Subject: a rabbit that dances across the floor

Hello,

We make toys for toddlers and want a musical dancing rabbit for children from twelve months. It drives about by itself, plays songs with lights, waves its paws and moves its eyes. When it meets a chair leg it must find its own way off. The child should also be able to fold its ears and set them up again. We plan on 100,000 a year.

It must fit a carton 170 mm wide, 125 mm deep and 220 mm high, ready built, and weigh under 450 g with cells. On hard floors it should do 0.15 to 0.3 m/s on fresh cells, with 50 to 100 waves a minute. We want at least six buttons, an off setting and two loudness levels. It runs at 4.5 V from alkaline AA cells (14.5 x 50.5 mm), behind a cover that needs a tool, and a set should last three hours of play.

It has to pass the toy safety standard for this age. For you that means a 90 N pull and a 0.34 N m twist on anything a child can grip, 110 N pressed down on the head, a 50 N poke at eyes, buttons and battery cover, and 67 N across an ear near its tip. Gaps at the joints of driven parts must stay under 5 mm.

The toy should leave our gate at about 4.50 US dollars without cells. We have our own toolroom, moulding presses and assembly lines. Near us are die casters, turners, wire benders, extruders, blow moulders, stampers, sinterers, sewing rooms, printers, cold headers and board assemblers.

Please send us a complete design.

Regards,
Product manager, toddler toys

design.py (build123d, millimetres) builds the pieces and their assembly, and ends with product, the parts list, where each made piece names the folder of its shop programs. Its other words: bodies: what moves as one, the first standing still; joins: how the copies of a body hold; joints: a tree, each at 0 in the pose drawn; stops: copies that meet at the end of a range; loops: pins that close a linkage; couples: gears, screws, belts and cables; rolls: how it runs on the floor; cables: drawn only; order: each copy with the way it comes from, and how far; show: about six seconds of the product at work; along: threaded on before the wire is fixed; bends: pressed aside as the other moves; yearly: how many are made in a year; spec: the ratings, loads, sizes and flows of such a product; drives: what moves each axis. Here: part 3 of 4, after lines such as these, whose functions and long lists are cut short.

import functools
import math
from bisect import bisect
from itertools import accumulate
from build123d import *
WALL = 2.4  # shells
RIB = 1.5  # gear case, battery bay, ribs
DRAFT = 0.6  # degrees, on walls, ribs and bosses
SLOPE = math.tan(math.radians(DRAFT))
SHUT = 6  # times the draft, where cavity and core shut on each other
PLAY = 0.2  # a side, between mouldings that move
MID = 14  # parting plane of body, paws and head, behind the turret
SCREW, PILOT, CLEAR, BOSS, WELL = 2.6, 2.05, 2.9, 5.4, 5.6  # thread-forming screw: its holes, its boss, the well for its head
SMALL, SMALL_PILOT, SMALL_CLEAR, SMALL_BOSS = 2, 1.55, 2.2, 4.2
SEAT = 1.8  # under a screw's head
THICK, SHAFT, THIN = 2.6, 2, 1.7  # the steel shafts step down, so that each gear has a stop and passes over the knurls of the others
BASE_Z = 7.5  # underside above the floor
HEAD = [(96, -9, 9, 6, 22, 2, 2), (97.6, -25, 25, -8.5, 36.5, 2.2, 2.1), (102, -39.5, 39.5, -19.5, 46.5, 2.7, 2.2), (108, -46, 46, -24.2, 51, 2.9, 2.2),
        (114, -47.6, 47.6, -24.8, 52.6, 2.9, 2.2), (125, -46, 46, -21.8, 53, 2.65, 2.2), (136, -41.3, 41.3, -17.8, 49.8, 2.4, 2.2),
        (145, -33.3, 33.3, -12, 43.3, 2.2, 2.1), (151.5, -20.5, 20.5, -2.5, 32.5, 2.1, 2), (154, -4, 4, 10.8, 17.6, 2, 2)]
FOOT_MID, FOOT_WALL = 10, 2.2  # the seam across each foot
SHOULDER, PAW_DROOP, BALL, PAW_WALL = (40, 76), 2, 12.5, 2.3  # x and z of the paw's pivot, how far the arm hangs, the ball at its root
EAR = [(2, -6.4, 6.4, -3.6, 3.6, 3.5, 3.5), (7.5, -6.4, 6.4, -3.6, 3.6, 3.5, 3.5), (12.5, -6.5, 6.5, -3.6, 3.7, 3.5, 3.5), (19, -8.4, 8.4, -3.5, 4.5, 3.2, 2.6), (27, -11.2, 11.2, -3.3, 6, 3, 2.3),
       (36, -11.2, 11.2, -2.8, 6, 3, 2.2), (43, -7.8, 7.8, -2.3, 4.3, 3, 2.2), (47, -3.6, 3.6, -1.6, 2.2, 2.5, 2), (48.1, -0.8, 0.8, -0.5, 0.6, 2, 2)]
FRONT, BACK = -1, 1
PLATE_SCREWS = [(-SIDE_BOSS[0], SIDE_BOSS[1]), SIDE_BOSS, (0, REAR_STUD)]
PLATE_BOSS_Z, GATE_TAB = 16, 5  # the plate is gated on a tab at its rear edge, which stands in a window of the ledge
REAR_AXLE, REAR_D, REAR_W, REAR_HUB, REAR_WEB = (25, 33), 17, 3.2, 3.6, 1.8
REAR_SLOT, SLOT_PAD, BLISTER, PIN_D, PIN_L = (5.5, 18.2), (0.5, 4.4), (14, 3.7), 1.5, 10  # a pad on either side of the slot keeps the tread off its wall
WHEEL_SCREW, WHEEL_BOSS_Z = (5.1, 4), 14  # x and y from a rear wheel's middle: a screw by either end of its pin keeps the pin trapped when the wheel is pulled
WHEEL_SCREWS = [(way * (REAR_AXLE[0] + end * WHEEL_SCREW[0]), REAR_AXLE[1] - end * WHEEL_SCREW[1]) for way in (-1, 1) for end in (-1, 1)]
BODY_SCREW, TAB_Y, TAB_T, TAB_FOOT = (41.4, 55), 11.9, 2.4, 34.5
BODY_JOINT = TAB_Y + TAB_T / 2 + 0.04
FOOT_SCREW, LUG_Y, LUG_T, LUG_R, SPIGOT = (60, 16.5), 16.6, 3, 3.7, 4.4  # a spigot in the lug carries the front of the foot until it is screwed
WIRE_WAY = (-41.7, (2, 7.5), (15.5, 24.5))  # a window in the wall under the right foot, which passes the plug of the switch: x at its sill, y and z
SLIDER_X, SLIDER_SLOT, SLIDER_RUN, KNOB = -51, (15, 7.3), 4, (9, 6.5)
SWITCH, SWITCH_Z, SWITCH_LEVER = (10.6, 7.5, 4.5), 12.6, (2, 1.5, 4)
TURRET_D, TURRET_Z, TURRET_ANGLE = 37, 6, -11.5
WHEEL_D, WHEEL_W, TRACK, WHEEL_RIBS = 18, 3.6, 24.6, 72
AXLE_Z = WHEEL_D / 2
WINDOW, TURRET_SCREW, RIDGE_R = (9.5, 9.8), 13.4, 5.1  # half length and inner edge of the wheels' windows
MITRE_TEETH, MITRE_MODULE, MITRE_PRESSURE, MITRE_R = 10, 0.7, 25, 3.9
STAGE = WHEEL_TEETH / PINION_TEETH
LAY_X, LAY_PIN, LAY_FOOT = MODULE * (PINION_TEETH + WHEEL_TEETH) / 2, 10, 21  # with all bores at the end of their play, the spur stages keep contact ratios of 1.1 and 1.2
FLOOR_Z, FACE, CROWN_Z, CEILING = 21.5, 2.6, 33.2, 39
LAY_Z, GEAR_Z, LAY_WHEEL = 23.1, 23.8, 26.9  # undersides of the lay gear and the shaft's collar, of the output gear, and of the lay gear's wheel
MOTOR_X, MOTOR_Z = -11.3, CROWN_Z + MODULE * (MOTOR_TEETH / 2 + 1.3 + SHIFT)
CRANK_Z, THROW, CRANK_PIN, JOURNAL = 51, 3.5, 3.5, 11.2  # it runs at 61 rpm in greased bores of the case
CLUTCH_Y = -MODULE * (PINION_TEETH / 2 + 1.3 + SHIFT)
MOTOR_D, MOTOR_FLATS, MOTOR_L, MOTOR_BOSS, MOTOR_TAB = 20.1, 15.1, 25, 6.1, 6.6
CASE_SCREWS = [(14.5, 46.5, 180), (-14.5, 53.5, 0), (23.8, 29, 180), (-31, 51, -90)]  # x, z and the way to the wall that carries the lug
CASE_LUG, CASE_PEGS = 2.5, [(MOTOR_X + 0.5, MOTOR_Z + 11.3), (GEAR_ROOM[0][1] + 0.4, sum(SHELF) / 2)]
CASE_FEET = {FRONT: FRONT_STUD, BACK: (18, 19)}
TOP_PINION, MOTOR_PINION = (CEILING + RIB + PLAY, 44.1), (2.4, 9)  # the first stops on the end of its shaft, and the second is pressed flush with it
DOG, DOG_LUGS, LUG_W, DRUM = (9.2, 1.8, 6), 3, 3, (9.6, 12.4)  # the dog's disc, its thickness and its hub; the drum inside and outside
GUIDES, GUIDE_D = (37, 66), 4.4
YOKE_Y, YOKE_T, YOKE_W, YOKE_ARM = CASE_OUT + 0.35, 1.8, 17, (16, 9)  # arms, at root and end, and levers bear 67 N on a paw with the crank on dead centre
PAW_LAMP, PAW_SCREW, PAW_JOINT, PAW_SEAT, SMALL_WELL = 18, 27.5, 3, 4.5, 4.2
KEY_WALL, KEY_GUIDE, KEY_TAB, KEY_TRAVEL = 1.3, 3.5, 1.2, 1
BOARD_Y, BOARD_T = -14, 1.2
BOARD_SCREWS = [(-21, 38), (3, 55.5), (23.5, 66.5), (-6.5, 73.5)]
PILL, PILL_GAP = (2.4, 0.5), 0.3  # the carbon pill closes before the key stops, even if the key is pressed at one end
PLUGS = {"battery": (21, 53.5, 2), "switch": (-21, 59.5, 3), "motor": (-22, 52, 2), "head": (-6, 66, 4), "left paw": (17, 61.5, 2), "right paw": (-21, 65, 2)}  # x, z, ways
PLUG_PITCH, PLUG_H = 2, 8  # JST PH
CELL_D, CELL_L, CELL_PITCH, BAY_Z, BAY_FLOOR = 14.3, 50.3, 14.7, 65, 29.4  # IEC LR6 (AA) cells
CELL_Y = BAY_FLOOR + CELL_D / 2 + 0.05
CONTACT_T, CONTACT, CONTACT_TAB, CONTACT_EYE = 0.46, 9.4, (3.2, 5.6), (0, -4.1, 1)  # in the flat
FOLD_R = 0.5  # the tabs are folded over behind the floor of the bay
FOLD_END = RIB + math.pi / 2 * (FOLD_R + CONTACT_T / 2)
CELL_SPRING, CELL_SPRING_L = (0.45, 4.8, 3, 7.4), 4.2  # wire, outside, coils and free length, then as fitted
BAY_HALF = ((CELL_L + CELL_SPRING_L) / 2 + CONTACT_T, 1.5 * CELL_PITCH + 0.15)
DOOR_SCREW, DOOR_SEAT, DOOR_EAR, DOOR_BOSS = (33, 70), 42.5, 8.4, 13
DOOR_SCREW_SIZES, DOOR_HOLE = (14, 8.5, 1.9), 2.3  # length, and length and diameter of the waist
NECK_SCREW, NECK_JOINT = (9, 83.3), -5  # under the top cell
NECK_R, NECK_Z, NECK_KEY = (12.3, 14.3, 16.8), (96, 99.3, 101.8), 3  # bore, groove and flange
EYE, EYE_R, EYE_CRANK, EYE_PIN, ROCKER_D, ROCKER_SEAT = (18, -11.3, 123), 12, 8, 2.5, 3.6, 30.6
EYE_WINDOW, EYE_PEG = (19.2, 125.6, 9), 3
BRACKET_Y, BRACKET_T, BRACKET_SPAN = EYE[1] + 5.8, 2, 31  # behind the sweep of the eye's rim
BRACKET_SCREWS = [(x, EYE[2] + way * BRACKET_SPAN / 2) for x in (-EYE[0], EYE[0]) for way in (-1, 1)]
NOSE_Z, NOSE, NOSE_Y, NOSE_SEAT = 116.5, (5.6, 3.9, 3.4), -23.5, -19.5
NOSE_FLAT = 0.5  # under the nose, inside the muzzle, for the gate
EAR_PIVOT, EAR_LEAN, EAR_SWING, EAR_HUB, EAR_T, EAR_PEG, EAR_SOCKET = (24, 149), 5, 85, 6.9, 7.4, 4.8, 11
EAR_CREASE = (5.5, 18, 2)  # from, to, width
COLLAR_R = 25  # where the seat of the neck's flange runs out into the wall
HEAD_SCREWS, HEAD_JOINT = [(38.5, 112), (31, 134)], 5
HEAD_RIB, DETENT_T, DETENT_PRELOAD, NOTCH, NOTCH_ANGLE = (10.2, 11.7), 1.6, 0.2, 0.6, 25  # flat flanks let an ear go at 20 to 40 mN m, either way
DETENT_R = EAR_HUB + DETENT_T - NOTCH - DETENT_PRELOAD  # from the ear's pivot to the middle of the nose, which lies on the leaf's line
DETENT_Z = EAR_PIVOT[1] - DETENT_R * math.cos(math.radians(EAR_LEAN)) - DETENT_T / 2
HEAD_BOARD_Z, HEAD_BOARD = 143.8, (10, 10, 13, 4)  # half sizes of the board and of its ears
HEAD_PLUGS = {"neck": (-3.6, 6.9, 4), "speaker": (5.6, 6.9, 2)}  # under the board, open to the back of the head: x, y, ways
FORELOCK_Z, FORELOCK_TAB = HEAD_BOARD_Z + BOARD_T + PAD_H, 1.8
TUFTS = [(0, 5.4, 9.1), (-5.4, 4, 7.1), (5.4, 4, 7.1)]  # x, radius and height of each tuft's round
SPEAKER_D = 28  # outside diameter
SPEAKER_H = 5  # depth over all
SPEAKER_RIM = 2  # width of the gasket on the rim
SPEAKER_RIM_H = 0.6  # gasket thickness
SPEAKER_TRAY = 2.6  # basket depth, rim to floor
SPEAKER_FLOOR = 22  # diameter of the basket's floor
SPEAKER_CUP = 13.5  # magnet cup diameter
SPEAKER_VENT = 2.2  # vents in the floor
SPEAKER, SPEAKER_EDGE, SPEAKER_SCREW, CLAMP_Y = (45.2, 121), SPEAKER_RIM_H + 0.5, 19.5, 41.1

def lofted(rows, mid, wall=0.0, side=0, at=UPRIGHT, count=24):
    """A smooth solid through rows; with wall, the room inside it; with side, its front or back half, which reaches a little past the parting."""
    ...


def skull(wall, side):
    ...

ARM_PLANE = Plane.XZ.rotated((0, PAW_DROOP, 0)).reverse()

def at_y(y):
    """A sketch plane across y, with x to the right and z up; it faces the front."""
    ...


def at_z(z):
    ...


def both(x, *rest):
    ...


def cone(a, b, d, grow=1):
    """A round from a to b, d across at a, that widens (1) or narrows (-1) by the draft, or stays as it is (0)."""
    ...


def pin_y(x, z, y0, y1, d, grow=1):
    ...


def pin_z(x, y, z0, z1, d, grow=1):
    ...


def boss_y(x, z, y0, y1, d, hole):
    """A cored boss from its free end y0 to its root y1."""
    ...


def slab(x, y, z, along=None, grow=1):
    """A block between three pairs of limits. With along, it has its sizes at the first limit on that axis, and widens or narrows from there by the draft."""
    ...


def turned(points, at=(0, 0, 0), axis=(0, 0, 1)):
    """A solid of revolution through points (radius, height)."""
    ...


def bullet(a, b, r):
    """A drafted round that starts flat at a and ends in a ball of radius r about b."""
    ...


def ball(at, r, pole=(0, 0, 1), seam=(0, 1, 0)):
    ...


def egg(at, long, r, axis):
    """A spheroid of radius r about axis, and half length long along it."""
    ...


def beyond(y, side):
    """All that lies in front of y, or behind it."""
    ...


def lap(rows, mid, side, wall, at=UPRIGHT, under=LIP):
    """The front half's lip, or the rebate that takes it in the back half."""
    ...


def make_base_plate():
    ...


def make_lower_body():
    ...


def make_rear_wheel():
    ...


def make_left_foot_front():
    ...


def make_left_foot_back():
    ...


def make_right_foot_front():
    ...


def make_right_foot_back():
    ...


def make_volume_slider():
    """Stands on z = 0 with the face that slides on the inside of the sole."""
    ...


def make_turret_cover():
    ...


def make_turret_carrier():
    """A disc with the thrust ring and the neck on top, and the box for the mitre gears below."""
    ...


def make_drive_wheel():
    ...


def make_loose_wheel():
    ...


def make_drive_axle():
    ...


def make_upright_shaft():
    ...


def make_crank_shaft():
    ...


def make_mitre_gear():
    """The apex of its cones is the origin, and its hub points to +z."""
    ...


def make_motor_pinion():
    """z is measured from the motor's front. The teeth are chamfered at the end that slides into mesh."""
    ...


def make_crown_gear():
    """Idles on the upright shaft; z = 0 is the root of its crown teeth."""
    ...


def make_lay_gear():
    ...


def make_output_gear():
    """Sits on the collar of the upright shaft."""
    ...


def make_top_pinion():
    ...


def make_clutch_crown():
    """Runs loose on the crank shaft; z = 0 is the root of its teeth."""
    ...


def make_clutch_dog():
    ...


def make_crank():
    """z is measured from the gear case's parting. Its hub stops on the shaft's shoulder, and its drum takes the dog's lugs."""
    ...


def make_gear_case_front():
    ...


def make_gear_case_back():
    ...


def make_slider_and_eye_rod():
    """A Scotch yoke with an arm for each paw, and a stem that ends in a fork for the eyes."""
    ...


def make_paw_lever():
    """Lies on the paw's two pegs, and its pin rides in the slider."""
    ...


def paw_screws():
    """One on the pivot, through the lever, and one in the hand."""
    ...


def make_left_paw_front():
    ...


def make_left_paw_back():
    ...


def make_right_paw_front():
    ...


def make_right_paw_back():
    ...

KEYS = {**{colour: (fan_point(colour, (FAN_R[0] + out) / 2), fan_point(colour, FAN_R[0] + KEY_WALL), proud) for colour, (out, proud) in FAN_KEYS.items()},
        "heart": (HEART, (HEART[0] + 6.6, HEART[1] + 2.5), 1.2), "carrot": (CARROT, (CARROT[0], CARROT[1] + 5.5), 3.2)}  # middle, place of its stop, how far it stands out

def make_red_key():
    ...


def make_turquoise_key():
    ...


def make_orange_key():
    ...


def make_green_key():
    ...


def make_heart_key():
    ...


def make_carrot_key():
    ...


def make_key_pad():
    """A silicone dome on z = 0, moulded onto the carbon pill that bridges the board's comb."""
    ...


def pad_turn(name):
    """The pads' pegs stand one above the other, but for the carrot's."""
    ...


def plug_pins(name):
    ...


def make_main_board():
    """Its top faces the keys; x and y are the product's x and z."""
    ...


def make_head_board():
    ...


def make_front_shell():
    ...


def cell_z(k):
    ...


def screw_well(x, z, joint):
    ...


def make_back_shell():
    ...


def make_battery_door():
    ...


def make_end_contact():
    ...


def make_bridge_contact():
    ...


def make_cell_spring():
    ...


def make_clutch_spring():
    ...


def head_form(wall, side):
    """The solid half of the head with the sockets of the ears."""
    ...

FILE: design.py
def ear_slot(x, z, side):
    """Its two ends are the ear's stops."""
    way, half, reach = math.copysign(1, x), EAR[0][2] - 0.12, 14
    turn = lambda a, along, across: (x + way * (along * math.sin(a) + across * math.cos(a)), MID + side * (EAR_T / 2 + PLAY), z + along * math.cos(a) - across * math.sin(a))
    up, down = math.radians(EAR_LEAN), math.radians(EAR_LEAN + EAR_SWING)
    corners = [turn(up, 4, -half), turn(up, reach, -half), turn((up + down) / 2, 1.5 * reach, 0), turn(down, reach, half), turn(down, 4, half)]
    floor = Face(Wire.make_polygon(corners))
    return Solid.extrude_taper(floor if floor.normal_at().Y * side < 0 else -floor, Vector(0, -6 * side, 0), -SHUT * DRAFT)


def tufts(grow, low, high=0.0):
    return [bullet((x, 0, low), (x, 0, top + high), r + grow) for x, r, top in TUFTS]


def forelock_window():
    return Part() + [tuft.moved(Pos(0, MID, FORELOCK_Z)) for tuft in tufts(0.25, FORELOCK_TAB + 0.1, 2)]


def neck_hole(side):
    groove = NECK_R[1] + 0.1
    return pin_z(0, MID, NECK_Z[0] - 3, NECK_Z[2] + 1, 2 * groove, 0) + slab((-NECK_KEY / 2 - 0.05, NECK_KEY / 2 + 0.05), (MID + side * (NECK_R[2] - 0.6), MID), (NECK_Z[0] - 3, NECK_Z[2] + 1), "y")


def head_shell(side, inside, outside=()):
    """What both halves have: wall, lapped seam, neck collar, ear bearings, and the ribs that hold key, board and detent."""
    collar = turned([(0, NECK_Z[0] + 1), (COLLAR_R, NECK_Z[0] + 1), (COLLAR_R, NECK_Z[1] + 0.6), (NECK_R[1], NECK_Z[1] - 0.02), (0, NECK_Z[1] - 0.02)], (0, MID, 0))
    bearings = [boss_y(x, z, MID + side * (EAR_T / 2 + 0.1), MID + side * 40, EAR_PEG + 2.6, 2.2 if side == FRONT else EAR_PEG + 0.1) for x, z in both(*EAR_PIVOT)]
    ribs = [slab((way * HEAD_RIB[0], way * HEAD_RIB[1]), (MID - side, MID + side * 45), (DETENT_Z - 1.6, 160), "y") for way in (-1, 1)]
    notches = [(FORELOCK_Z - KEY_TRAVEL, FORELOCK_Z + FORELOCK_TAB, 2.2), (HEAD_BOARD_Z - 0.02, HEAD_BOARD_Z + BOARD_T + 0.02, HEAD_BOARD[3] + 0.5), (DETENT_Z - 0.02, DETENT_Z + DETENT_T + 0.02, EAR_T / 2 + 0.05)]
    ribs = [rib.cut(*[slab((-15, 15), (MID + side * deep, MID - 2 * side), (low, high), "y") for low, high, deep in notches]) for rib in ribs]
    with BuildPart() as shell:
        add([head_form(0, side), *outside])
        add(head_form(WALL, side), mode=Mode.SUBTRACT)
        add([solid for part in (collar, *ribs) for solid in (part & head_form(1.3, side)).solids()])
        add(beyond(MID, -side), mode=Mode.SUBTRACT)
        cheeks = slab((-60, 60), (0, 30), (NECK_Z[2] + 2 - (side == BACK) * PLAY, EAR_PIVOT[1] - 8 + (side == BACK) * PLAY))
        add((lap(HEAD, MID, side, WALL) & cheeks).solids(), mode=Mode.ADD if side == FRONT else Mode.SUBTRACT)
        add([neck_hole(side), forelock_window(), *[ear_slot(x, z, side) for x, z in both(*EAR_PIVOT)]], mode=Mode.SUBTRACT)
        add([solid for part in (*bearings, *inside) for solid in (part & head_form(1.3, side)).solids()])
    return shell.part


def eye_socket(x):
    return ball((x, *EYE[1:]), EYE_R + 0.35, (0, 0, 1), (0, 1, 0))


def eye_window(x):
    return pin_y(math.copysign(EYE_WINDOW[0], x), EYE_WINDOW[1], -30, EYE[1], 2 * EYE_WINDOW[2], 0)


def nose_outline(y, grow=0.0):
    with BuildSketch(at_y(y)) as outline:
        with Locations((0, NOSE_Z)):
            Ellipse(NOSE[0] + grow, NOSE[1] + grow)
    return outline.sketch


def make_head_front():
    inside = [boss_y(x, z, HEAD_JOINT, -40, BOSS, PILOT) for screw in HEAD_SCREWS for x, z in both(*screw)]
    inside += [boss_y(x, z, BRACKET_Y, -40, SMALL_BOSS, SMALL_PILOT) for x, z in BRACKET_SCREWS]
    for way in (-1, 1):  # open bearings for the eye rocker
        seat = slab((way * ROCKER_SEAT, way * (ROCKER_SEAT + RIB)), (EYE[1] + ROCKER_D / 2 + 0.1, -30), (EYE[2] - 3.6, EYE[2] + 3.6), "y")
        inside.append(seat.cut(cone((-40, *EYE[1:]), (40, *EYE[1:]), ROCKER_D + PLAY, 0), slab((-40, 40), (EYE[1], 0), (EYE[2] - ROCKER_D / 2 - 0.1, EYE[2] + ROCKER_D / 2 + 0.1))))
    inside.append(pin_y(0, NOSE_Z, NOSE_SEAT, -30, 7.4))
    muzzle = [egg((x, -20.6, NOSE_Z - 5.4), 9, 5.4, (1, 0, 0)) for x in (-4.6, 4.6)]
    with BuildPart() as face:
        add(head_shell(FRONT, inside, muzzle))
        for x, z in both(*EAR_PIVOT):  # the ears turn on these pegs
            add(pin_y(x, z, MID + EAR_T / 2 + 2, MID - EAR_T / 2 - 0.2, EAR_PEG - 0.1) - pin_y(x, z, MID + EAR_T / 2 + 2, MID - EAR_T / 2 - 0.3, 2.6, -1))
        for x in (-EYE[0], EYE[0]):
            add([eye_socket(x), eye_window(x)], mode=Mode.SUBTRACT)
        extrude(nose_outline(NOSE_Y, 0.1), 5, mode=Mode.SUBTRACT)
        add(pin_y(0, NOSE_Z, NOSE_SEAT + 0.1, NOSE_Y - 0.1, SMALL_BOSS + 0.1), mode=Mode.SUBTRACT)
    return face.part


def grille():
    with BuildSketch(at_y(SPEAKER[0] + 1)) as slots:
        for x, long in ((0, 22), *both(4, 20), *both(8, 14)):
            with Locations((x, SPEAKER[1])):
                SlotOverall(long - 0.6, 1.4, rotation=90)
    return [Solid.extrude_taper(-slot, Vector(0, 12, 0), -SHUT * DRAFT) for slot in slots.sketch.faces()]


def make_head_back():
    y, z = SPEAKER
    seat = boss_y(0, z, y - SPEAKER_EDGE, 60, SPEAKER_D + 3, SPEAKER_D - 3.4) - pin_y(0, z, y, y - 3, SPEAKER_D + PLAY, 0)
    screws = [place for screw in HEAD_SCREWS for place in both(*screw)]
    inside = [seat, *[boss_y(x, z, CLAMP_Y, 60, SMALL_BOSS, SMALL_PILOT) for x, z in both(SPEAKER_SCREW, z)]]
    with BuildPart() as back:
        add(head_shell(BACK, inside))
        for x, z in screws:
            add((pin_y(x, z, HEAD_JOINT, 60, WELL + 2.5) & skull(1.3, 0)).solid())
            add(screw_well(x, z, HEAD_JOINT), mode=Mode.SUBTRACT)
        add(grille(), mode=Mode.SUBTRACT)
    return back.part


def make_nose():
    """Its seat lies on y = 0."""
    dome = [Wire.make_ellipse(NOSE[0] * math.cos(a), NOSE[1] * math.cos(a), at_y(-NOSE[2] * math.sin(a) / math.sin(1.4))) for a in (0, 0.35, 0.7, 1.05, 1.4)]
    with BuildPart() as nose:
        add(Solid.make_loft(dome))
        split(bisect_by=Plane((0, 0, NOSE_FLAT - NOSE[1]), z_dir=(0, SHUT * SLOPE, 1)))
        add(pin_y(0, 0, NOSE_SEAT - NOSE_Y - 0.1, -0.5, SMALL_BOSS))
        add(pin_y(0, 0, NOSE_SEAT - NOSE_Y - 0.1, 1.1 - NOSE[2], SMALL_PILOT, -1), mode=Mode.SUBTRACT)
    return nose.part


def make_eye():
    """Half a ball about the origin, with a lid over its upper part; it looks toward -y."""
    with BuildPart() as eye:
        add(ball((0, 0, 0), EYE_R, (0, 0, 1), (0, 1, 0)).split(Plane((0, 0, 0), z_dir=(0, 0.8, 0.6)), Keep.TOP))
        add(ball((0, 0, 0), EYE_R - 0.4, (0, 0, 1), (0, 1, 0)))
        add(ball((0, 0, 0), EYE_R - 1.8, (0, 0, 1), (0, 1, 0)), mode=Mode.SUBTRACT)
        add(beyond(-0.3, BACK), mode=Mode.SUBTRACT)
        add(pin_y(0, 0, -ROCKER_D / 2 - 0.7, 1.2 - EYE_R, 5.2))
        add(pin_y(0, 0, 0, 1.5 - EYE_R, EYE_PEG + 0.06, 0), mode=Mode.SUBTRACT)
        add(cone((-20, 0, 0), (20, 0, 0), ROCKER_D + 0.1, 0), mode=Mode.SUBTRACT)
    return eye.part


def make_eye_rocker():
    """A crankshaft along x, with a peg for each eye."""
    end, cheek = ROCKER_SEAT + RIB, (1.75, 3.55)
    with BuildPart() as rocker:
        add(cone((-cheek[1], EYE_CRANK, 0), (cheek[1], EYE_CRANK, 0), EYE_PIN, 0))
        for way in (-1, 1):
            with BuildSketch(Plane.YZ.offset(way * cheek[0])):
                SlotCenterPoint((EYE_CRANK / 2, 0), (0, 0), ROCKER_D + 0.6)
            extrude(amount=way * (cheek[1] - cheek[0]))
            add(cone((way * cheek[1], 0, 0), (way * end, 0, 0), ROCKER_D, 0))
            add(pin_y(way * EYE[0], 0, 0, -7.5, EYE_PEG, 0))
        chamfer(rocker.edges().group_by(Axis.Y)[0], 0.3)
    return rocker.part

def make_eye_bracket():
    """Bridges the back of one eye, and lies on y = 0. Its pad keeps the rocker in its bearings, and takes a poke at the eye."""
    with BuildPart() as bracket:
        with BuildSketch(at_y(0)):
            SlotCenterToCenter(BRACKET_SPAN, 6, rotation=90)
            with GridLocations(1, BRACKET_SPAN, 1, 2):
                Circle(SMALL_CLEAR / 2, mode=Mode.SUBTRACT)
        extrude(amount=-BRACKET_T)
        add(slab((-0.9, 0.9), (BRACKET_T + 5.6, 1), (3 - BRACKET_SPAN / 2, BRACKET_SPAN / 2 - 3), "y"))
        add(slab((-1.5, 1.5), (EYE[1] + ROCKER_D / 2 + 0.15 - BRACKET_Y, 1), (-1.2, 1.2), "y"))
    return bracket.part


def ear_dish():
    """The hollow in the ear's front."""
    rows = [(12.5, -1, 1, -3, -1.6, 2, 2), (16, -3, 3, -5, 0.4, 2, 2.3), (21.5, -5.8, 5.8, -6, 2, 2, 2.3), (28.5, -8.2, 8.2, -8, 3.6, 2, 2.2), (36, -8.7, 8.7, -8, 3.8, 2, 2.2), (42, -5.6, 5.6, -6, 2.2, 2, 2.2), (45.3, -1, 1, -2, -0.6, 2, 2)]
    return lofted(rows, -3.8, side=BACK)


def make_ear():
    """Stands up along z from its pivot. Its hub has a notch for either position, on either side."""
    with BuildPart() as ear:
        add(lofted(EAR, 0, count=28))
        add(ear_dish(), mode=Mode.SUBTRACT)
        add([pin_y(0, 0, 0, side * EAR_T / 2, 2 * EAR_HUB, -1) for side in (FRONT, BACK)])
        add([pin_y(0, 0, 0, side * EAR_T, EAR_PEG + PLAY) for side in (FRONT, BACK)], mode=Mode.SUBTRACT)
        with BuildSketch(at_y(0)):  # the hollow runs on down the neck as a crease, which cores it
            with Locations((0, sum(EAR_CREASE[:2]) / 2)):
                SlotOverall(EAR_CREASE[1] - EAR_CREASE[0], EAR_CREASE[2], rotation=90)
        extrude(amount=EAR_T, taper=-3, mode=Mode.SUBTRACT)
        slope = math.radians(NOTCH_ANGLE)
        apex = DETENT_R + DETENT_PRELOAD - DETENT_T / math.cos(slope)
        with BuildSketch(at_y(0)):
            for a in (0, EAR_SWING, -EAR_SWING):
                with Locations(Rot(0, 0, a)):
                    Polygon((0, -apex), *both(1.7, -apex - 1.7 * math.tan(slope)), align=None)
        extrude(amount=EAR_T, both=True, mode=Mode.SUBTRACT)
    return ear.part


def make_ear_detent():
    """A leaf with a nose at each end, drawn by its preload into the notch that it presses."""
    nose = (EAR_PIVOT[0] - DETENT_R * math.sin(math.radians(EAR_LEAN)), DETENT_Z + DETENT_T / 2)
    with BuildPart() as leaf:
        with BuildSketch(at_y(MID + EAR_T / 2)):
            with Locations((0, DETENT_Z + DETENT_T / 2)):
                SlotCenterToCenter(2 * nose[0], DETENT_T)
            with Locations(*both(*nose)):
                Circle(DETENT_T)
            with Locations(*both(HEAD_RIB[0] - 0.8, DETENT_Z)):  # lie inside the ribs
                Rectangle(1.4, 2)
        extrude(amount=EAR_T)
    return leaf.part


def make_forelock_key():
    """Three tufts over two tabs, which stand on z = 0."""
    with BuildPart() as forelock:
        add(tufts(0, 0))
        with BuildSketch():
            RectangleRounded(2 * HEAD_RIB[1] + 2, 4, 1)
        extrude(amount=FORELOCK_TAB)
        add(tufts(-KEY_WALL, -0.1), mode=Mode.SUBTRACT)
        add(pin_z(0, 0, 0, TUFTS[0][2] + TUFTS[0][1] - 0.8, 2.6))
    return forelock.part


def make_speaker_clamp():
    """Its ears lie on z = 0, and its ring reaches up to the speaker's rim."""
    with BuildPart() as clamp:
        with BuildSketch(at_z(-RIB)):
            SlotCenterToCenter(2 * SPEAKER_SCREW, 6)
        extrude(amount=RIB, taper=DRAFT)
        add(pin_z(0, 0, 0, -RIB, SPEAKER_D + 2.4))
        add([pin_z(x, y, -RIB, 0, SMALL_CLEAR) for x, y in both(SPEAKER_SCREW, 0)], mode=Mode.SUBTRACT)
        add(pin_z(0, 0, SPEAKER[0] - SPEAKER_EDGE - CLAMP_Y, -1, SPEAKER_D - 0.2))
        add(pin_z(0, 0, -RIB, 5, SPEAKER_D - 3.2), mode=Mode.SUBTRACT)
    return clamp.part


# ---------------------------------------------------------------- bought parts
def tapping_screw(d, long, washer=0.0):
    """Pan head with a cross recess on z = 0; the shank points to -z."""
    head, high = 0.95 * d, 0.83 * d
    flange = [(washer / 2, 0), (washer / 2, 0.5), (head, 0.5)] if washer else [(head, 0)]
    with BuildPart() as screw:
        add(turned([(0, -long), (0.1 * d, -long), (d / 2, 0.8 * d - long), (d / 2, 0), *flange, (head, high), (0, high)]))
        fillet(screw.edges().sort_by(Axis.Z)[-1], 0.35 * d)
        for turn in (0, 90):
            slot = Wire.make_polygon([(x * d, -0.09 * d, high + z * d) for x, z in ((-0.55, 0), (-0.15, -0.5), (0.15, -0.5), (0.55, 0))])
            add(Solid.extrude(Face(slot), Vector(0, 0.18 * d, 0)).rotate(Axis.Z, turn), mode=Mode.SUBTRACT)
    return screw.part


def make_screw():
    return tapping_screw(SCREW, 8)


def make_long_screw():
    return tapping_screw(SCREW, 12)


def make_door_screw():
    """Its waist slides in the door's hole, which the thread doesn't pass by itself."""
    long, waist, d = DOOR_SCREW_SIZES
    return tapping_screw(SCREW, long) - turned([(d / 2, 0), (SCREW, 0), (SCREW, -waist), (d / 2, -waist)])


def make_small_screw():
    return tapping_screw(SMALL, 6)


def make_paw_screw():
    return tapping_screw(SMALL, 8)


def make_washer_screw():
    return tapping_screw(SMALL, 5, 6.5)


def dowel(d, long):
    with BuildPart() as pin:
        Cylinder(d / 2, long, align=(Align.CENTER, Align.CENTER, Align.MIN))
        chamfer(pin.edges().filter_by(GeomType.CIRCLE), d / 10)
    return pin.part


def make_wheel_pin():
    return dowel(PIN_D, PIN_L)


def make_lay_pin():
    return dowel(SHAFT, LAY_PIN)


def make_cell():
    r = CELL_D / 2
    with BuildPart() as cell:
        add(turned([(0, 0), (r - 0.4, 0), (r, 0.5), (r, CELL_L - 1.7), (r - 0.4, CELL_L - 1.2), (2.55, CELL_L - 1.2), (2.55, CELL_L), (0, CELL_L)]))
    return cell.part


def make_contact_pill():
    """Placed as in its key pad."""
    with BuildPart() as pill:
        add(pin_z(0, 0, PILL_GAP, PILL_GAP + PILL[1], PILL[0], 0))
    return pill.part


def make_paw_lamp():
    with BuildPart() as lamp:
        add([pin_z(0, 0, 0, 1, 3.8, 0), pin_z(0, 0, 1, 3.66, 3, 0), ball((0, 0, 3.66), 1.5)])
        add([slab((x - 0.25, x + 0.25), (-0.25, 0.25), (-4, 0)) for x in (-1.25, 1.25)])
    return lamp.part


def make_motor():
    """The can's front lies on z = 0."""
    with BuildPart() as motor:
        for top, long, less in ((0, MOTOR_L - 5, 0), (5 - MOTOR_L, 5, 1)):  # can and end cap
            with BuildSketch(at_z(top)):
                Circle((MOTOR_D - less) / 2)
                Rectangle(MOTOR_D + 1, MOTOR_FLATS - less, mode=Mode.INTERSECT)
            extrude(amount=-long)
        fillet(motor.faces().sort_by(Axis.Z)[-1].edges(), 0.9)
        add(pin_z(0, 0, -MOTOR_L - 1.5, 1.6, MOTOR_BOSS, 0))
        add(pin_z(0, 0, -2.6, 2, SHAFT + 0.04, 0), mode=Mode.SUBTRACT)
        add([slab((x - 0.2, x + 0.2), (-1, 1), (-MOTOR_L - 3, -MOTOR_L)) for x in (-MOTOR_TAB, MOTOR_TAB)])
    return motor.part


def make_motor_shaft():
    with BuildPart() as shaft:
        add(pin_z(0, 0, -2.5, 9, SHAFT, 0))
        chamfer(shaft.edges().group_by(Axis.Z)[-1], 0.2)
    return shaft.part


def make_speaker_basket():
    a, b, g = SPEAKER_D / 2 - SPEAKER_RIM - 0.8, SPEAKER_FLOOR / 2, -SPEAKER_RIM_H
    with BuildPart() as basket:
        with BuildSketch(Plane.XZ):  # 0.5 mm sheet, pressed to a tray with a flat rim
            with BuildLine():
                Polyline((0, -SPEAKER_TRAY), (b, -SPEAKER_TRAY), (a, g), (SPEAKER_D / 2, g), (SPEAKER_D / 2, g - 0.5), (a + 0.5, g - 0.5), (b + 0.4, -SPEAKER_TRAY - 0.5), (0, -SPEAKER_TRAY - 0.5), close=True)
            make_face()
        revolve(axis=Axis.Z)
        with PolarLocations((SPEAKER_CUP + SPEAKER_FLOOR) / 4, 6):
            Cylinder(SPEAKER_VENT / 2, 100, mode=Mode.SUBTRACT)
        with Locations((0, 0, -SPEAKER_H)):
            Cylinder(SPEAKER_CUP / 2, SPEAKER_H - SPEAKER_TRAY, align=(Align.CENTER, Align.CENTER, Align.MIN))  # the magnet in its cup
        fillet(basket.edges().group_by(Axis.Z)[0], 0.5)
    return basket.part


def make_speaker_cone():
    a, g, c = SPEAKER_D / 2 - SPEAKER_RIM, -SPEAKER_RIM_H, SPEAKER_CUP * 0.36
    roll, low = 0.07 * SPEAKER_D, -SPEAKER_TRAY + 0.6
    with BuildPart() as cone:
        with BuildSketch(Plane.XZ):  # rim, roll, cone and dome: one curve drawn twice, 0.25 mm apart
            with BuildLine():
                for up in (0, 0.25):
                    Line((a - 0.02, g + up), (a - 0.8, g + up))
                    ThreePointArc((a - 0.8, g + up), (a - 0.8 - roll / 2, g + up + 0.1 * roll), (a - 0.8 - roll, g + up))
                    Line((a - 0.8 - roll, g + up), (c, low + up))
                    ThreePointArc((c, low + up), (c / 2, low + up + 0.19 * c), (0, low + up + 0.25 * c))
                Line((a - 0.02, g), (a - 0.02, g + 0.25))
                Line((0, low + 0.25 * c), (0, low + 0.25 * c + 0.25))
            make_face()
        revolve(axis=Axis.Z)
    return cone.part


def make_speaker_gasket():
    with BuildPart() as gasket:
        Cylinder(SPEAKER_D / 2, SPEAKER_RIM_H, align=(Align.CENTER, Align.CENTER, Align.MAX))
        Cylinder(SPEAKER_D / 2 - SPEAKER_RIM, SPEAKER_RIM_H, align=(Align.CENTER, Align.CENTER, Align.MAX), mode=Mode.SUBTRACT)
    return gasket.part


def make_speaker_terminals():
    wide = (SPEAKER_FLOOR - SPEAKER_CUP) / 2 - 0.6
    with BuildPart() as terminals:
        with Locations((0, -(SPEAKER_FLOOR + SPEAKER_CUP) / 4, -SPEAKER_TRAY - 0.5)):
            Box(SPEAKER_CUP * 0.38, wide, 0.6, align=(Align.CENTER, Align.CENTER, Align.MAX))
        with Locations((-SPEAKER_CUP * 0.1, -(SPEAKER_FLOOR + SPEAKER_CUP) / 4, -SPEAKER_TRAY - 1.1), (SPEAKER_CUP * 0.1, -(SPEAKER_FLOOR + SPEAKER_CUP) / 4, -SPEAKER_TRAY - 1.1)):
            Cylinder(min(wide, SPEAKER_CUP * 0.2) * 0.4, 0.2, align=(Align.CENTER, Align.CENTER, Align.MAX))  # solder
    return terminals.part


def make_switch():
    """The face with the lever lies on z = 0, and the lugs point to +z."""
    long, wide, high = SWITCH
    with BuildPart() as switch:
        Box(long, wide, high, align=(Align.CENTER, Align.CENTER, Align.MIN))
        Box(SWITCH_LEVER[0] + SLIDER_RUN + 0.1, SWITCH_LEVER[1] + 0.2, 2, mode=Mode.SUBTRACT)
        with Locations((0, 0, high + 1.25)):
            with GridLocations(2, 3.6, 4, 2):
                Box(0.9, 0.4, 2.5)
    return switch.part


def make_switch_lever():
    with BuildPart() as lever:
        with Locations((0, 0, 0.95)):
            Box(*SWITCH_LEVER[:2], SWITCH_LEVER[2] + 0.95, align=(Align.CENTER, Align.CENTER, Align.MAX))
    return lever.part


def plug(ways):
    """A JST PH header on z = 0 with its keyed plug in it."""
    long = (ways - 1) * PLUG_PITCH
    with BuildPart() as header:
        Box(long + 3.9, 4.5, 6, align=(Align.CENTER, Align.CENTER, Align.MIN))
        Box(long + 3.2, 3.2, PLUG_H, align=(Align.CENTER, Align.CENTER, Align.MIN))
        with Locations((0, 1.9, 2)):
            Box(1, 0.7, PLUG_H - 2, align=(Align.CENTER, Align.CENTER, Align.MIN))  # key
        with GridLocations(PLUG_PITCH, 1, ways, 1):
            Box(0.5, 0.5, 2.6, align=(Align.CENTER, Align.CENTER, Align.MAX))
    return header.part


def make_plug_2():
    return plug(2)


def make_plug_3():
    return plug(3)


def make_plug_4():
    return plug(4)


# ---------------------------------------------------------------- places
TO_BACK, TO_FRONT, TO_LEFT, TO_RIGHT, TO_FLOOR = Rot(-90, 0, 0), Rot(90, 0, 0), Rot(0, 90, 0), Rot(0, -90, 0), Rot(180, 0, 0)  # where a piece's z points
TURRET = Rot(0, 0, TURRET_ANGLE)
AXLE = TURRET * Pos(0, 0, AXLE_Z)
CRANK = Pos(0, 0, CRANK_Z) * TO_BACK
MOTOR = Pos(MOTOR_X, 0, MOTOR_Z) * TO_LEFT
ON_BOARD = Pos(0, BOARD_Y + BOARD_T, 0) * TO_FRONT
PAW = {"left": Pos(SHOULDER[0], MID, SHOULDER[1]), "right": Pos(-SHOULDER[0], MID, SHOULDER[1])}
IN_HEAD = Pos(0, *SPEAKER) * TO_BACK * Rot(0, 0, 180)
KNOB_X = SLIDER_X - SLIDER_RUN / 2
CELL_END = BAY_HALF[0] - CONTACT_T  # the contacts' faces
CELL_WAYS = [(1, TO_RIGHT), (-1, TO_LEFT), (1, TO_RIGHT)]  # the side of each cell's minus end, from the lowest up


def on_bay_wall(way, z):
    return Plane((way * BAY_HALF[0], BAY_FLOOR, z), x_dir=(0, 0, way), z_dir=(-way, 0, 0)).location


def plug_place(name):
    return (ON_BOARD * Pos(*PLUGS[name][:2]) if name in PLUGS else Pos(0, MID, HEAD_BOARD_Z) * Pos(*HEAD_PLUGS[name][:2])) * TO_FLOOR


def pad_places():
    return [*(ON_BOARD * Pos(*KEYS[name][0], BOARD_T) * Rot(0, 0, pad_turn(name)) for name in KEYS), Pos(0, MID, HEAD_BOARD_Z + BOARD_T)]


if __name__ == "__main__":
    screw, long_screw, small_screw, washer_screw = make_screw(), make_long_screw(), make_small_screw(), make_washer_screw()
    rear_wheel, wheel_pin, mitre, pad, lever, lamp = make_rear_wheel(), make_wheel_pin(), make_mitre_gear(), make_key_pad(), make_paw_lever(), make_paw_lamp()
    cell, cell_spring, end_contact, bridge, eye, ear, two_way = make_cell(), make_cell_spring(), make_end_contact(), make_bridge_contact(), make_eye(), make_ear(), make_plug_2()
    bracket, door_screw, paw_screw, pill, four_way = make_eye_bracket(), make_door_screw(), make_paw_screw(), make_contact_pill(), make_plug_4()
    assembly = Compound(children=[
        Location() * make_lower_body(),  # Lower body-1
        Location() * make_base_plate(),  # Base plate-1
        *[Pos(x, y, REAR_D / 2) * TO_LEFT * rear_wheel for x, y in both(*REAR_AXLE)],  # Rear wheel
        *[Pos(x - PIN_L / 2, y, REAR_D / 2) * TO_LEFT * wheel_pin for x, y in both(*REAR_AXLE)],  # Wheel pin
        *[Pos(x, y, PLATE_BOSS_Z + SEAT) * screw for x, y in PLATE_SCREWS],  # Base screw
        *[Pos(x, y, WHEEL_BOSS_Z + SEAT) * small_screw for x, y in WHEEL_SCREWS],  # Wheel screw
        Location() * make_left_foot_front(),  # Left foot front-1
        Location() * make_left_foot_back(),  # Left foot back-1
        Location() * make_right_foot_front(),  # Right foot front-1
        Location() * make_right_foot_back(),  # Right foot back-1
        *[Pos(x, LUG_Y + LUG_T / 2 + 0.03 + SEAT, z) * TO_BACK * long_screw for x, z in both(*FOOT_SCREW)],  # Foot screw
        Pos(SLIDER_X, FOOT_MID, SWITCH_Z) * make_switch(),  # Slide switch-1
        Pos(KNOB_X, FOOT_MID, SWITCH_Z) * make_switch_lever(),  # Switch lever-1
        Pos(KNOB_X, FOOT_MID, BASE_Z + FOOT_WALL) * make_volume_slider(),  # Volume slider-1
        TURRET * make_turret_cover(),  # Turret cover-1
        TURRET * make_turret_carrier(),  # Turret carrier-1
        *[TURRET * Pos(x, y, TURRET_Z + SEAT) * TO_FLOOR * small_screw for x, y in both(TURRET_SCREW, 0)],  # Turret screw
        AXLE * TO_BACK * make_drive_axle(),  # Drive axle-1
        AXLE * Pos(0, TRACK / 2, 0) * TO_BACK * make_drive_wheel(),  # Drive wheel-1
        AXLE * Pos(0, -TRACK / 2, 0) * TO_FRONT * make_loose_wheel(),  # Loose wheel-1
        AXLE * Rot(0, 0, 90) * mitre,  # Mitre gear-1
        AXLE * TO_BACK * Rot(0, 0, 180 / MITRE_TEETH - 90) * mitre,  # Mitre gear-2
        Location() * make_upright_shaft(),  # Upright shaft-1
        Location() * make_gear_case_front(),  # Gear case front-1
        Location() * make_gear_case_back(),  # Gear case back-1
        *[Pos(x, CASE_LUG, z) * TO_BACK * screw for x, z, _ in CASE_SCREWS],  # Case screw
        *[Pos(x, y, FLOOR_Z + SEAT - SLOPE * (abs(y) - 2)) * screw for side in CASE_FEET for x, y in both(*CASE_FEET[side])],  # Gearbox screw
        MOTOR * make_motor(),  # Motor-1
        MOTOR * make_motor_shaft(),  # Motor shaft-1
        MOTOR * make_motor_pinion(),  # Motor pinion-1
        Pos(0, 0, CROWN_Z) * make_crown_gear(),  # Crown gear-1
        Pos(LAY_X, 0, LAY_Z) * make_lay_gear(),  # Lay gear-1
        Pos(LAY_X, 0, LAY_FOOT) * make_lay_pin(),  # Lay pin-1
        Pos(0, 0, GEAR_Z) * make_output_gear(),  # Output gear-1
        Pos(0, 0, TOP_PINION[0]) * Rot(0, 0, -90) * make_top_pinion(),  # Top pinion-1
        CRANK * make_crank_shaft(),  # Crank shaft-1
        CRANK * Pos(0, 0, CLUTCH_Y) * make_clutch_crown(),  # Clutch crown-1
        CRANK * Pos(0, 0, CLUTCH_Y) * make_clutch_dog(),  # Clutch dog-1
        CRANK * Pos(0, 0, CLUTCH_Y + DOG[1]) * make_clutch_spring(),  # Clutch spring-1
        CRANK * make_crank(),  # Crank-1
        Location() * make_slider_and_eye_rod(),  # Slider and eye rod-1
        *[Pos(0, YOKE_Y + YOKE_T + 0.15, z) * TO_BACK * washer_screw for z in GUIDES],  # Guide screw
        PAW["left"] * make_left_paw_front(),  # Left paw front-1
        PAW["left"] * make_left_paw_back(),  # Left paw back-1
        PAW["right"] * make_right_paw_front(),  # Right paw front-1
        PAW["right"] * make_right_paw_back(),  # Right paw back-1
        PAW["left"] * lever,  # Paw lever-1
        PAW["right"] * Rot(0, 180, 0) * lever,  # Paw lever-2
        *[PAW[hand] * Rot(0, way * (90 + PAW_DROOP), 0) * Pos(0, 0, PAW_LAMP) * lamp for hand, way in (("left", 1), ("right", -1))],  # Paw lamp
        *[PAW[hand] * Pos(way * x, PAW_SEAT, z) * TO_BACK * paw_screw for hand, way in (("left", 1), ("right", -1)) for x, z in paw_screws()],  # Paw screw
        Location() * make_front_shell(),  # Front shell-1
        Location() * make_red_key(),  # Red key-1
        Location() * make_turquoise_key(),  # Turquoise key-1
        Location() * make_orange_key(),  # Orange key-1
        Location() * make_green_key(),  # Green key-1
        Location() * make_heart_key(),  # Heart key-1
        Location() * make_carrot_key(),  # Carrot key-1
        ON_BOARD * make_main_board(),  # Main board-1
        *[place * pad for place in pad_places()],  # Key pad
        *[place * pill for place in pad_places()],  # Contact pill
        *[Pos(x, BOARD_Y + BOARD_T, z) * TO_BACK * small_screw for x, z in BOARD_SCREWS],  # Board screw
        plug_place("battery") * two_way,  # Battery plug-1
        plug_place("switch") * make_plug_3(),  # Power plug-1
        plug_place("head") * four_way,  # Head plug-1
        plug_place("motor") * two_way,  # Motor plug-1
        *[plug_place(name) * two_way for name in ("left paw", "right paw")],  # Lamp plug
        Location() * make_back_shell(),  # Back shell-1
        *[Pos(x, BODY_JOINT + SEAT, z) * TO_BACK * long_screw for x, z in both(*BODY_SCREW)],  # Body screw
        *[Pos(x, NECK_JOINT + SEAT, z) * TO_BACK * screw for x, z in both(*NECK_SCREW)],  # Shoulder screw
        *[on_bay_wall(way, cell_z(k)) * end_contact for way, k in ((-1, 0), (1, 2))],  # End contact
        *[on_bay_wall(way, cell_z(k)) * bridge for way, k in ((1, 0.5), (-1, 1.5))],  # Bridge contact
        *[Pos(way * CELL_END, CELL_Y, cell_z(k)) * turn * cell_spring for k, (way, turn) in enumerate(CELL_WAYS)],  # Cell spring
        *[Pos(way * (CELL_END - CELL_SPRING_L), CELL_Y, cell_z(k)) * turn * cell for k, (way, turn) in enumerate(CELL_WAYS)],  # Cell
        Location() * make_battery_door(),  # Battery door-1
        *[Pos(x, DOOR_SEAT + SEAT, z) * TO_BACK * door_screw for x, z in both(*DOOR_SCREW)],  # Door screw
        Location() * make_head_front(),  # Head front-1
        Location() * make_head_back(),  # Head back-1
        *[Pos(x, HEAD_JOINT + SEAT, z) * TO_BACK * screw for place in HEAD_SCREWS for x, z in both(*place)],  # Head screw
        Pos(0, NOSE_Y, NOSE_Z) * make_nose(),  # Nose-1
        Pos(0, NOSE_SEAT, NOSE_Z) * TO_BACK * washer_screw,  # Nose screw-1
        *[Pos(*place) * eye for place in both(*EYE)],  # Eye
        Pos(0, *EYE[1:]) * make_eye_rocker(),  # Eye rocker-1
        *[Pos(x, BRACKET_Y, z) * bracket for x, _, z in both(*EYE)],  # Eye bracket
        *[Pos(x, BRACKET_Y + BRACKET_T, z) * TO_BACK * small_screw for x, z in BRACKET_SCREWS],  # Bracket screw
        *[Pos(x, MID, z) * Rot(0, math.copysign(EAR_LEAN, x), 0) * ear for x, z in both(*EAR_PIVOT)],  # Ear
        Location() * make_ear_detent(),  # Ear detent-1
        Pos(0, MID, FORELOCK_Z) * make_forelock_key(),  # Forelock key-1
        Pos(0, MID, HEAD_BOARD_Z) * make_head_board(),  # Head board-1
        plug_place("neck") * four_way,  # Neck plug-1
        plug_place("speaker") * two_way,  # Speaker plug-1
        IN_HEAD * make_speaker_basket(),  # Speaker basket-1
        IN_HEAD * make_speaker_cone(),  # Speaker cone-1
        IN_HEAD * make_speaker_gasket(),  # Speaker gasket-1
        IN_HEAD * make_speaker_terminals(),  # Speaker terminals-1
        Pos(0, CLAMP_Y, SPEAKER[1]) * TO_BACK * make_speaker_clamp(),  # Speaker clamp-1
        *[Pos(x, CLAMP_Y - RIB, z) * TO_FRONT * small_screw for x, z in both(SPEAKER_SCREW, SPEAKER[1])],  # Clamp screw
    ])


# ---------------------------------------------------------------- the product
def made(name, material, finish, **more):
    return {name: {"folder": name.lower().replace(" ", "_"), "material": material, "finish": finish, **more}}


def bought(names, sold_as, **more):
    return {name: {"bought": sold_as, **more} for name in names}


def copies(name, count):
    return [f"{name}-{k + 1}" for k in range(count)]


def put(names, way=None, travel=30):
    names = [names] if isinstance(names, str) else names
    return {"put": names, "from": list(way), "travel": travel} if way else {"put": names}


def group(name, *steps):
    return {"group": name, "steps": list(steps)}


def hinge(name, at, axis, on="frame", **more):
    return {"name": name, "type": "hinge", "on": on, "moves": name, "at": list(at), "axis": list(axis), **more}


def slide(name, at, axis, low, high, **more):
    return {"name": name, "type": "slide", "on": "frame", "moves": name, "at": list(at), "axis": list(axis), "range": [low, high], **more}


def wire(colour, *points):
    """28 AWG, 1 mm over its sleeve. A point lies on the frame unless it names a body."""
    bodies, places = [p[3] if len(p) > 3 else "frame" for p in points], [Vector(p[:3]) for p in points]
    runs = [(b - a).normalized() for a, b in zip(places, places[1:])]
    ways = [runs[0], *((a + b).normalized() for a, b in zip(runs, runs[1:])), runs[-1]]
    return {"d": 1, "finish": f"{colour} plastic", "through": [[body, list(place), list(way)] for body, place, way in zip(bodies, places, ways)]}


def from_plug(name, pin):
    """Where a lead leaves its plug, and a point further along it."""
    u, v = plug_pins(name)[pin]
    if name in HEAD_PLUGS:
        return [(u, MID + v, HEAD_BOARD_Z - PLUG_H - out) for out in (0, 2)]
    return [(u, BOARD_Y + BOARD_T + PLUG_H + out, v) for out in (0, 1.5)]


def contact_eye(way, k):
    return way * (CELL_END - FOLD_R + CONTACT_EYE[1] + FOLD_END), BAY_FLOOR - RIB - FOLD_R - CONTACT_T, cell_z(k)


def lug(pole, name):
    """The switch has a row of four lugs for each pole."""
    return SLIDER_X + 2 * ("off", "common", "quiet", "loud").index(name) - 3, FOOT_MID + (1.8, -1.8)[pole - 1], SWITCH_Z + SWITCH[2] + 2.5


def to_switch(k, end):
    """Behind the motor, through the wall and down onto a lug."""
    y = WIRE_WAY[1][0] + 1.7 + 1.2 * k
    return (-31 - 1.3 * k, 18, 31), (-31 - 1.3 * k, 13, 23), (-36 - 0.5 * k, y, 22), (-45, y, 21.5), (end[0] + 2, end[1] - 1.5, end[2] + 1.4 + 1.3 * k), end


def link(a, b):
    """Tinned wire, soldered across two lugs."""
    return {"d": 0.4, "finish": "nickel", "through": [["frame", list(end), list((Vector(b) - Vector(a)).normalized())] for end in (a, b)]}


def paw_wire(hand, pin):
    """Under the slider's arm, up behind it in a slack loop, in behind the lever, round the pivot and on to the lamp."""
    way, up, body = 1 if hand == "left" else -1, 2 * pin - 1, f"{hand} paw"
    inside = lambda x, y, z: (way * (SHOULDER[0] + x), MID + y, SHOULDER[1] + z, body)
    along = lambda d, y, across: inside(d * ARM_PLANE.x_dir.X - across * ARM_PLANE.x_dir.Z, y, d * ARM_PLANE.x_dir.Z + across * ARM_PLANE.x_dir.X)
    x = way * 18.5 + 0.65 * up
    loop = [(x, 7, 57), (x, 17, 57), (x, 23, 64), (way * 22.5, 22, SHOULDER[1] - 3 + 0.8 * up)]
    return wire(("black", "yellow")[pin], *from_plug(body, pin), *loop, inside(-10, 3.4, 1.5 * up - 1), inside(-4.2, 3.1, 3.8 * up - 0.5), inside(0, 3, 5.6 * up), along(5.2, 2.9, 4.6 * up + 0.2),
                along(9, 1.6, 2.8 * up + 0.3), along(11.4, 0.4, 1.5 * up), along(PAW_LAMP - 4, 0, 1.25 * up))


def neck_wire(colour, pin):
    """Plugged at both ends: in front of the slider, up through the neck beside the stem's guide, and on to the head board."""
    x = 1.3 * pin - 3.6
    return wire(colour, *from_plug("head", pin), (x - 0.5, -1, 71), (x, 2, 84), (x - 3.6, 6.5, 94), (x - 4, 8, 103), (x - 5.5, 16, 110), (x - 4.5, 24, 121), *from_plug("neck", pin)[::-1])


def battery_wire(colour, pin, *start):
    """With a loop under the bay, so that it is plugged in while the back shell is held clear."""
    x = 21 + 1.4 * pin
    return wire(colour, *start, (x - 13, 36, 33), (x - 3, 38, 31), (x + 2, 28, 36), (x + 1.5, 14, 49), (x, 4, 53), *from_plug("battery", pin)[::-1])


GREY, WHITE, ORANGE, RED, IVORY = "#85808a plastic", "#f3f1ec plastic", "#ff7f1f plastic", "#e8453c plastic", "#efece2 plastic"
OPAL, RUBY = "#f6f3ea translucent plastic", "#e8453c translucent plastic"  # clear resin with a diffuser, which the lamps shine through
POM, NYLON, SHEET, LOUDSPEAKER = "acetal (POM)", "PA6", "steel DC01", "small loudspeaker 28 x 5, 8 ohm, 0.5 W"
MOTOR_130 = "small brushed DC motor 130, 6 V, 12500 rpm, knurled shaft"
X, Y, Z, AGAINST_X, AGAINST_Y, AGAINST_Z = (1, 0, 0), (0, 1, 0), (0, 0, 1), (-1, 0, 0), (0, -1, 0), (0, 0, -1)
AXLE_WAY = tuple(Vector(Y).rotate(Axis.Z, TURRET_ANGLE))
KEY_COPIES = {f"{name} key": f"{name.capitalize()} key-1" for name in (*KEYS, "forelock")}
MAIN_SOCKETS, HEAD_SOCKETS = ["Battery plug-1", "Power plug-1", "Head plug-1", "Motor plug-1", *copies("Lamp plug", 2)], ["Neck plug-1", "Speaker plug-1"]
MOTOR_RPM, CLUTCH_SLIP = 6600, 0.04  # on three cells at 0.7 mN m; N m


def dance(swung, rolled):
    """The joints after the turret has swung by so many degrees with its wheels rolling round it, and the wheels have rolled on by so many more."""
    spin = swung * TRACK / WHEEL_D
    return {"crank": (swung + spin + rolled) / STAGE, "drive axle": spin + rolled, "loose wheel": -2 * spin}


AHEAD, RUN = 90 + TURRET_ANGLE, 1080

product = {
    "name": "Musical",
    "yearly": 100000,
    "pieces": {
        **made("Lower body", "ABS", GREY), **made("Base plate", "ABS", GREY), **made("Back shell", "ABS", GREY), **made("Battery door", "ABS", GREY),
        **made("Front shell", "ABS", WHITE), **made("Head front", "ABS", WHITE), **made("Head back", "ABS", WHITE), **made("Ear", "ABS", WHITE),
        **made("Left paw front", "PC", OPAL), **made("Left paw back", "PC", OPAL), **made("Right paw front", "PC", OPAL), **made("Right paw back", "PC", OPAL),
        **made("Left foot front", "ABS", ORANGE), **made("Left foot back", "ABS", ORANGE), **made("Right foot front", "ABS", ORANGE), **made("Right foot back", "ABS", ORANGE),
        **made("Volume slider", "ABS", ORANGE), **made("Turret cover", "ABS", ORANGE), **made("Turret carrier", POM, "black plastic"),
        **made("Drive wheel", "ABS", RED), **made("Loose wheel", "ABS", RED), **made("Rear wheel", POM, RED),
        **made("Red key", "ABS", "#f2504f plastic"), **made("Turquoise key", "ABS", "#3fbfbf plastic"), **made("Orange key", "ABS", ORANGE), **made("Green key", "ABS", "#c3d530 plastic"),
        **made("Heart key", "PC", RUBY), **made("Carrot key", "ABS", ORANGE), **made("Forelock key", "ABS", ORANGE), **made("Key pad", "silicone", "light grey rubber"),
        **made("Nose", "ABS", "#f2606a plastic"), **made("Eye", "ABS", "#22304a plastic"), **made("Eye rocker", "ABS", IVORY), **made("Eye bracket", "ABS", IVORY),
        **made("Ear detent", POM, IVORY, flexible=True), **made("Speaker clamp", "ABS", IVORY),
        **made("Gear case front", "ABS", "black plastic"), **made("Gear case back", "ABS", "black plastic"),
        **made("Motor pinion", POM, IVORY), **made("Crown gear", NYLON, IVORY), **made("Lay gear", POM, IVORY), **made("Output gear", NYLON, IVORY), **made("Top pinion", POM, IVORY),
        **made("Mitre gear", "PA6-GF30", IVORY), **made("Clutch crown", NYLON, IVORY), **made("Clutch dog", POM, IVORY), **made("Crank", NYLON, IVORY),
        **made("Slider and eye rod", POM, IVORY), **made("Paw lever", NYLON, IVORY),
        **made("Drive axle", "cold-heading steel C10C", "nickel"), **made("Upright shaft", "cold-heading steel C10C", "nickel"), **made("Crank shaft", "cold-heading steel C10C", "nickel"),
        **made("End contact", SHEET, "nickel", set=True), **made("Bridge contact", SHEET, "nickel", set=True),
        **made("Cell spring", "spring steel", "nickel"), **made("Clutch spring", "stainless steel 304", "stainless steel"),
        **made("Main board", "FR4", "green"), **made("Head board", "FR4", "green"),
        **bought(["Base screw", "Case screw", "Gearbox screw", "Shoulder screw", "Head screw"], "TAPPING 2.6x8"),
        **bought(["Door screw"], "captive screw for plastics 2.6 x 14, waisted", material="steel", finish="zinc steel", grams=0.6,
                 threads=[{"male": True, "d": SCREW, "pitch": -1.17, "from": [0, 0, -DOOR_SCREW_SIZES[1]], "to": [0, 0, -DOOR_SCREW_SIZES[0]]}]),
        **bought(["Foot screw", "Body screw"], "TAPPING 2.6x12"),
        **bought(["Wheel screw", "Turret screw", "Board screw", "Bracket screw", "Clamp screw"], "TAPPING 2x6"), **bought(["Paw screw"], "TAPPING 2x8"),
        **bought(["Contact pill"], "conductive carbon pill for key pads 2.4 x 0.5, under 100 ohm", material="carbon-filled silicone rubber", finish="black rubber", grams=0.003),

        **bought(["Guide screw", "Nose screw"], "washer-head screw for plastics 2 x 5", material="steel", finish="zinc steel", grams=0.3,
                 threads=[{"male": True, "d": SMALL, "pitch": -0.9, "from": [0, 0, 0], "to": [0, 0, -5]}]),
        **bought(["Wheel pin"], "ISO2338 1.5x10"), **bought(["Lay pin"], "ISO2338 2x10"), **bought(["Cell"], "CELL AA", grams=23), **bought(["Paw lamp"], "LED 3"),
        **bought(["Motor"], MOTOR_130, material="steel", finish="zinc steel", grams=16.6),
        **bought(["Motor shaft"], MOTOR_130, material="steel", finish="steel", grams=0.27),
        **bought(["Speaker basket"], LOUDSPEAKER, material="zinc steel", finish="zinc steel", grams=5.2),
        **bought(["Speaker cone"], LOUDSPEAKER, material="paper or polyester film", finish="black", grams=0.16, flexible=True),
        **bought(["Speaker gasket"], LOUDSPEAKER, material="grey board", finish="grey", grams=0.08),
        **bought(["Speaker terminals"], LOUDSPEAKER, material="epoxy board with solder pads", finish="green", grams=0.03),
        **bought(["Slide switch"], "slide switch 2P3T with solder lugs, 2 mm steps, 1 A 12 V", material="steel", finish="zinc steel", grams=0.8),
        **bought(["Switch lever"], "slide switch 2P3T with solder lugs, 2 mm steps, 1 A 12 V", material="pom", finish="black plastic", grams=0.04),
        **bought(["Battery plug", "Motor plug", "Lamp plug", "Speaker plug"], "JST PH 2-way header with plug, 2 A", material="PA6", finish="white plastic", grams=0.2),
        **bought(["Power plug"], "JST PH 3-way header with plug, 2 A", material="PA6", finish="white plastic", grams=0.3),
        **bought(["Head plug", "Neck plug"], "JST PH 4-way header with plug, 2 A", material="PA6", finish="white plastic", grams=0.4),
    },
    "bodies": {
        "frame": ["Lower body-1"],
        "turret": ["Turret carrier-1", "Turret cover-1", *copies("Turret screw", 2)],
        "drive axle": ["Drive axle-1", "Drive wheel-1", "Mitre gear-2"],
        "loose wheel": ["Loose wheel-1"],
        "right rear wheel": ["Rear wheel-1"],
        "left rear wheel": ["Rear wheel-2"],
        "upright shaft": ["Upright shaft-1", "Mitre gear-1", "Output gear-1", "Top pinion-1"],
        "lay gear": ["Lay gear-1"],
        "crown gear": ["Crown gear-1"],
        "rotor": ["Motor shaft-1", "Motor pinion-1"],
        "crank": ["Crank-1", "Crank shaft-1", "Clutch crown-1", "Clutch dog-1", "Clutch spring-1"],  # the crown slips against the dog above 40 mN m
        "slider": ["Slider and eye rod-1"],
        "left paw": ["Left paw front-1", "Left paw back-1", "Paw lever-1", "Paw lamp-1", "Paw screw-1", "Paw screw-2"],
        "right paw": ["Right paw front-1", "Right paw back-1", "Paw lever-2", "Paw lamp-2", "Paw screw-3", "Paw screw-4"],
        "eyes": ["Eye rocker-1", *copies("Eye", 2)],
        "right ear": ["Ear-1"],
        "left ear": ["Ear-2"],
        "volume": ["Switch lever-1", "Volume slider-1"],
        **{name: [copy] for name, copy in KEY_COPIES.items()},
    },
    "joins": [
        *[[gear, "Upright shaft-1", "press"] for gear in ("Mitre gear-1", "Output gear-1", "Top pinion-1")],
        *[[part, "Drive axle-1", "press"] for part in ("Mitre gear-2", "Drive wheel-1")],
        ["Motor pinion-1", "Motor shaft-1", "press"], ["Crank-1", "Crank shaft-1", "press"],  # all seven on knurls
        *[[eye, "Eye rocker-1", "glue"] for eye in copies("Eye", 2)],
        *[[contact, "Back shell-1", "stake"] for contact in (*copies("End contact", 2), *copies("Bridge contact", 2))],  # the tabs are folded over
        ["Cell spring-1", "Bridge contact-1", "solder"], ["Cell spring-2", "Bridge contact-2", "solder"], ["Cell spring-3", "End contact-2", "solder"],
        *[[pad, "Main board-1", "press"] for pad in copies("Key pad", 6)], ["Key pad-7", "Head board-1", "press"],
        *[[pad, pill, "overmould"] for pad, pill in zip(copies("Key pad", 7), copies("Contact pill", 7))],
        *[[plug, "Main board-1", "solder"] for plug in MAIN_SOCKETS], *[[plug, "Head board-1", "solder"] for plug in HEAD_SOCKETS],
    ],
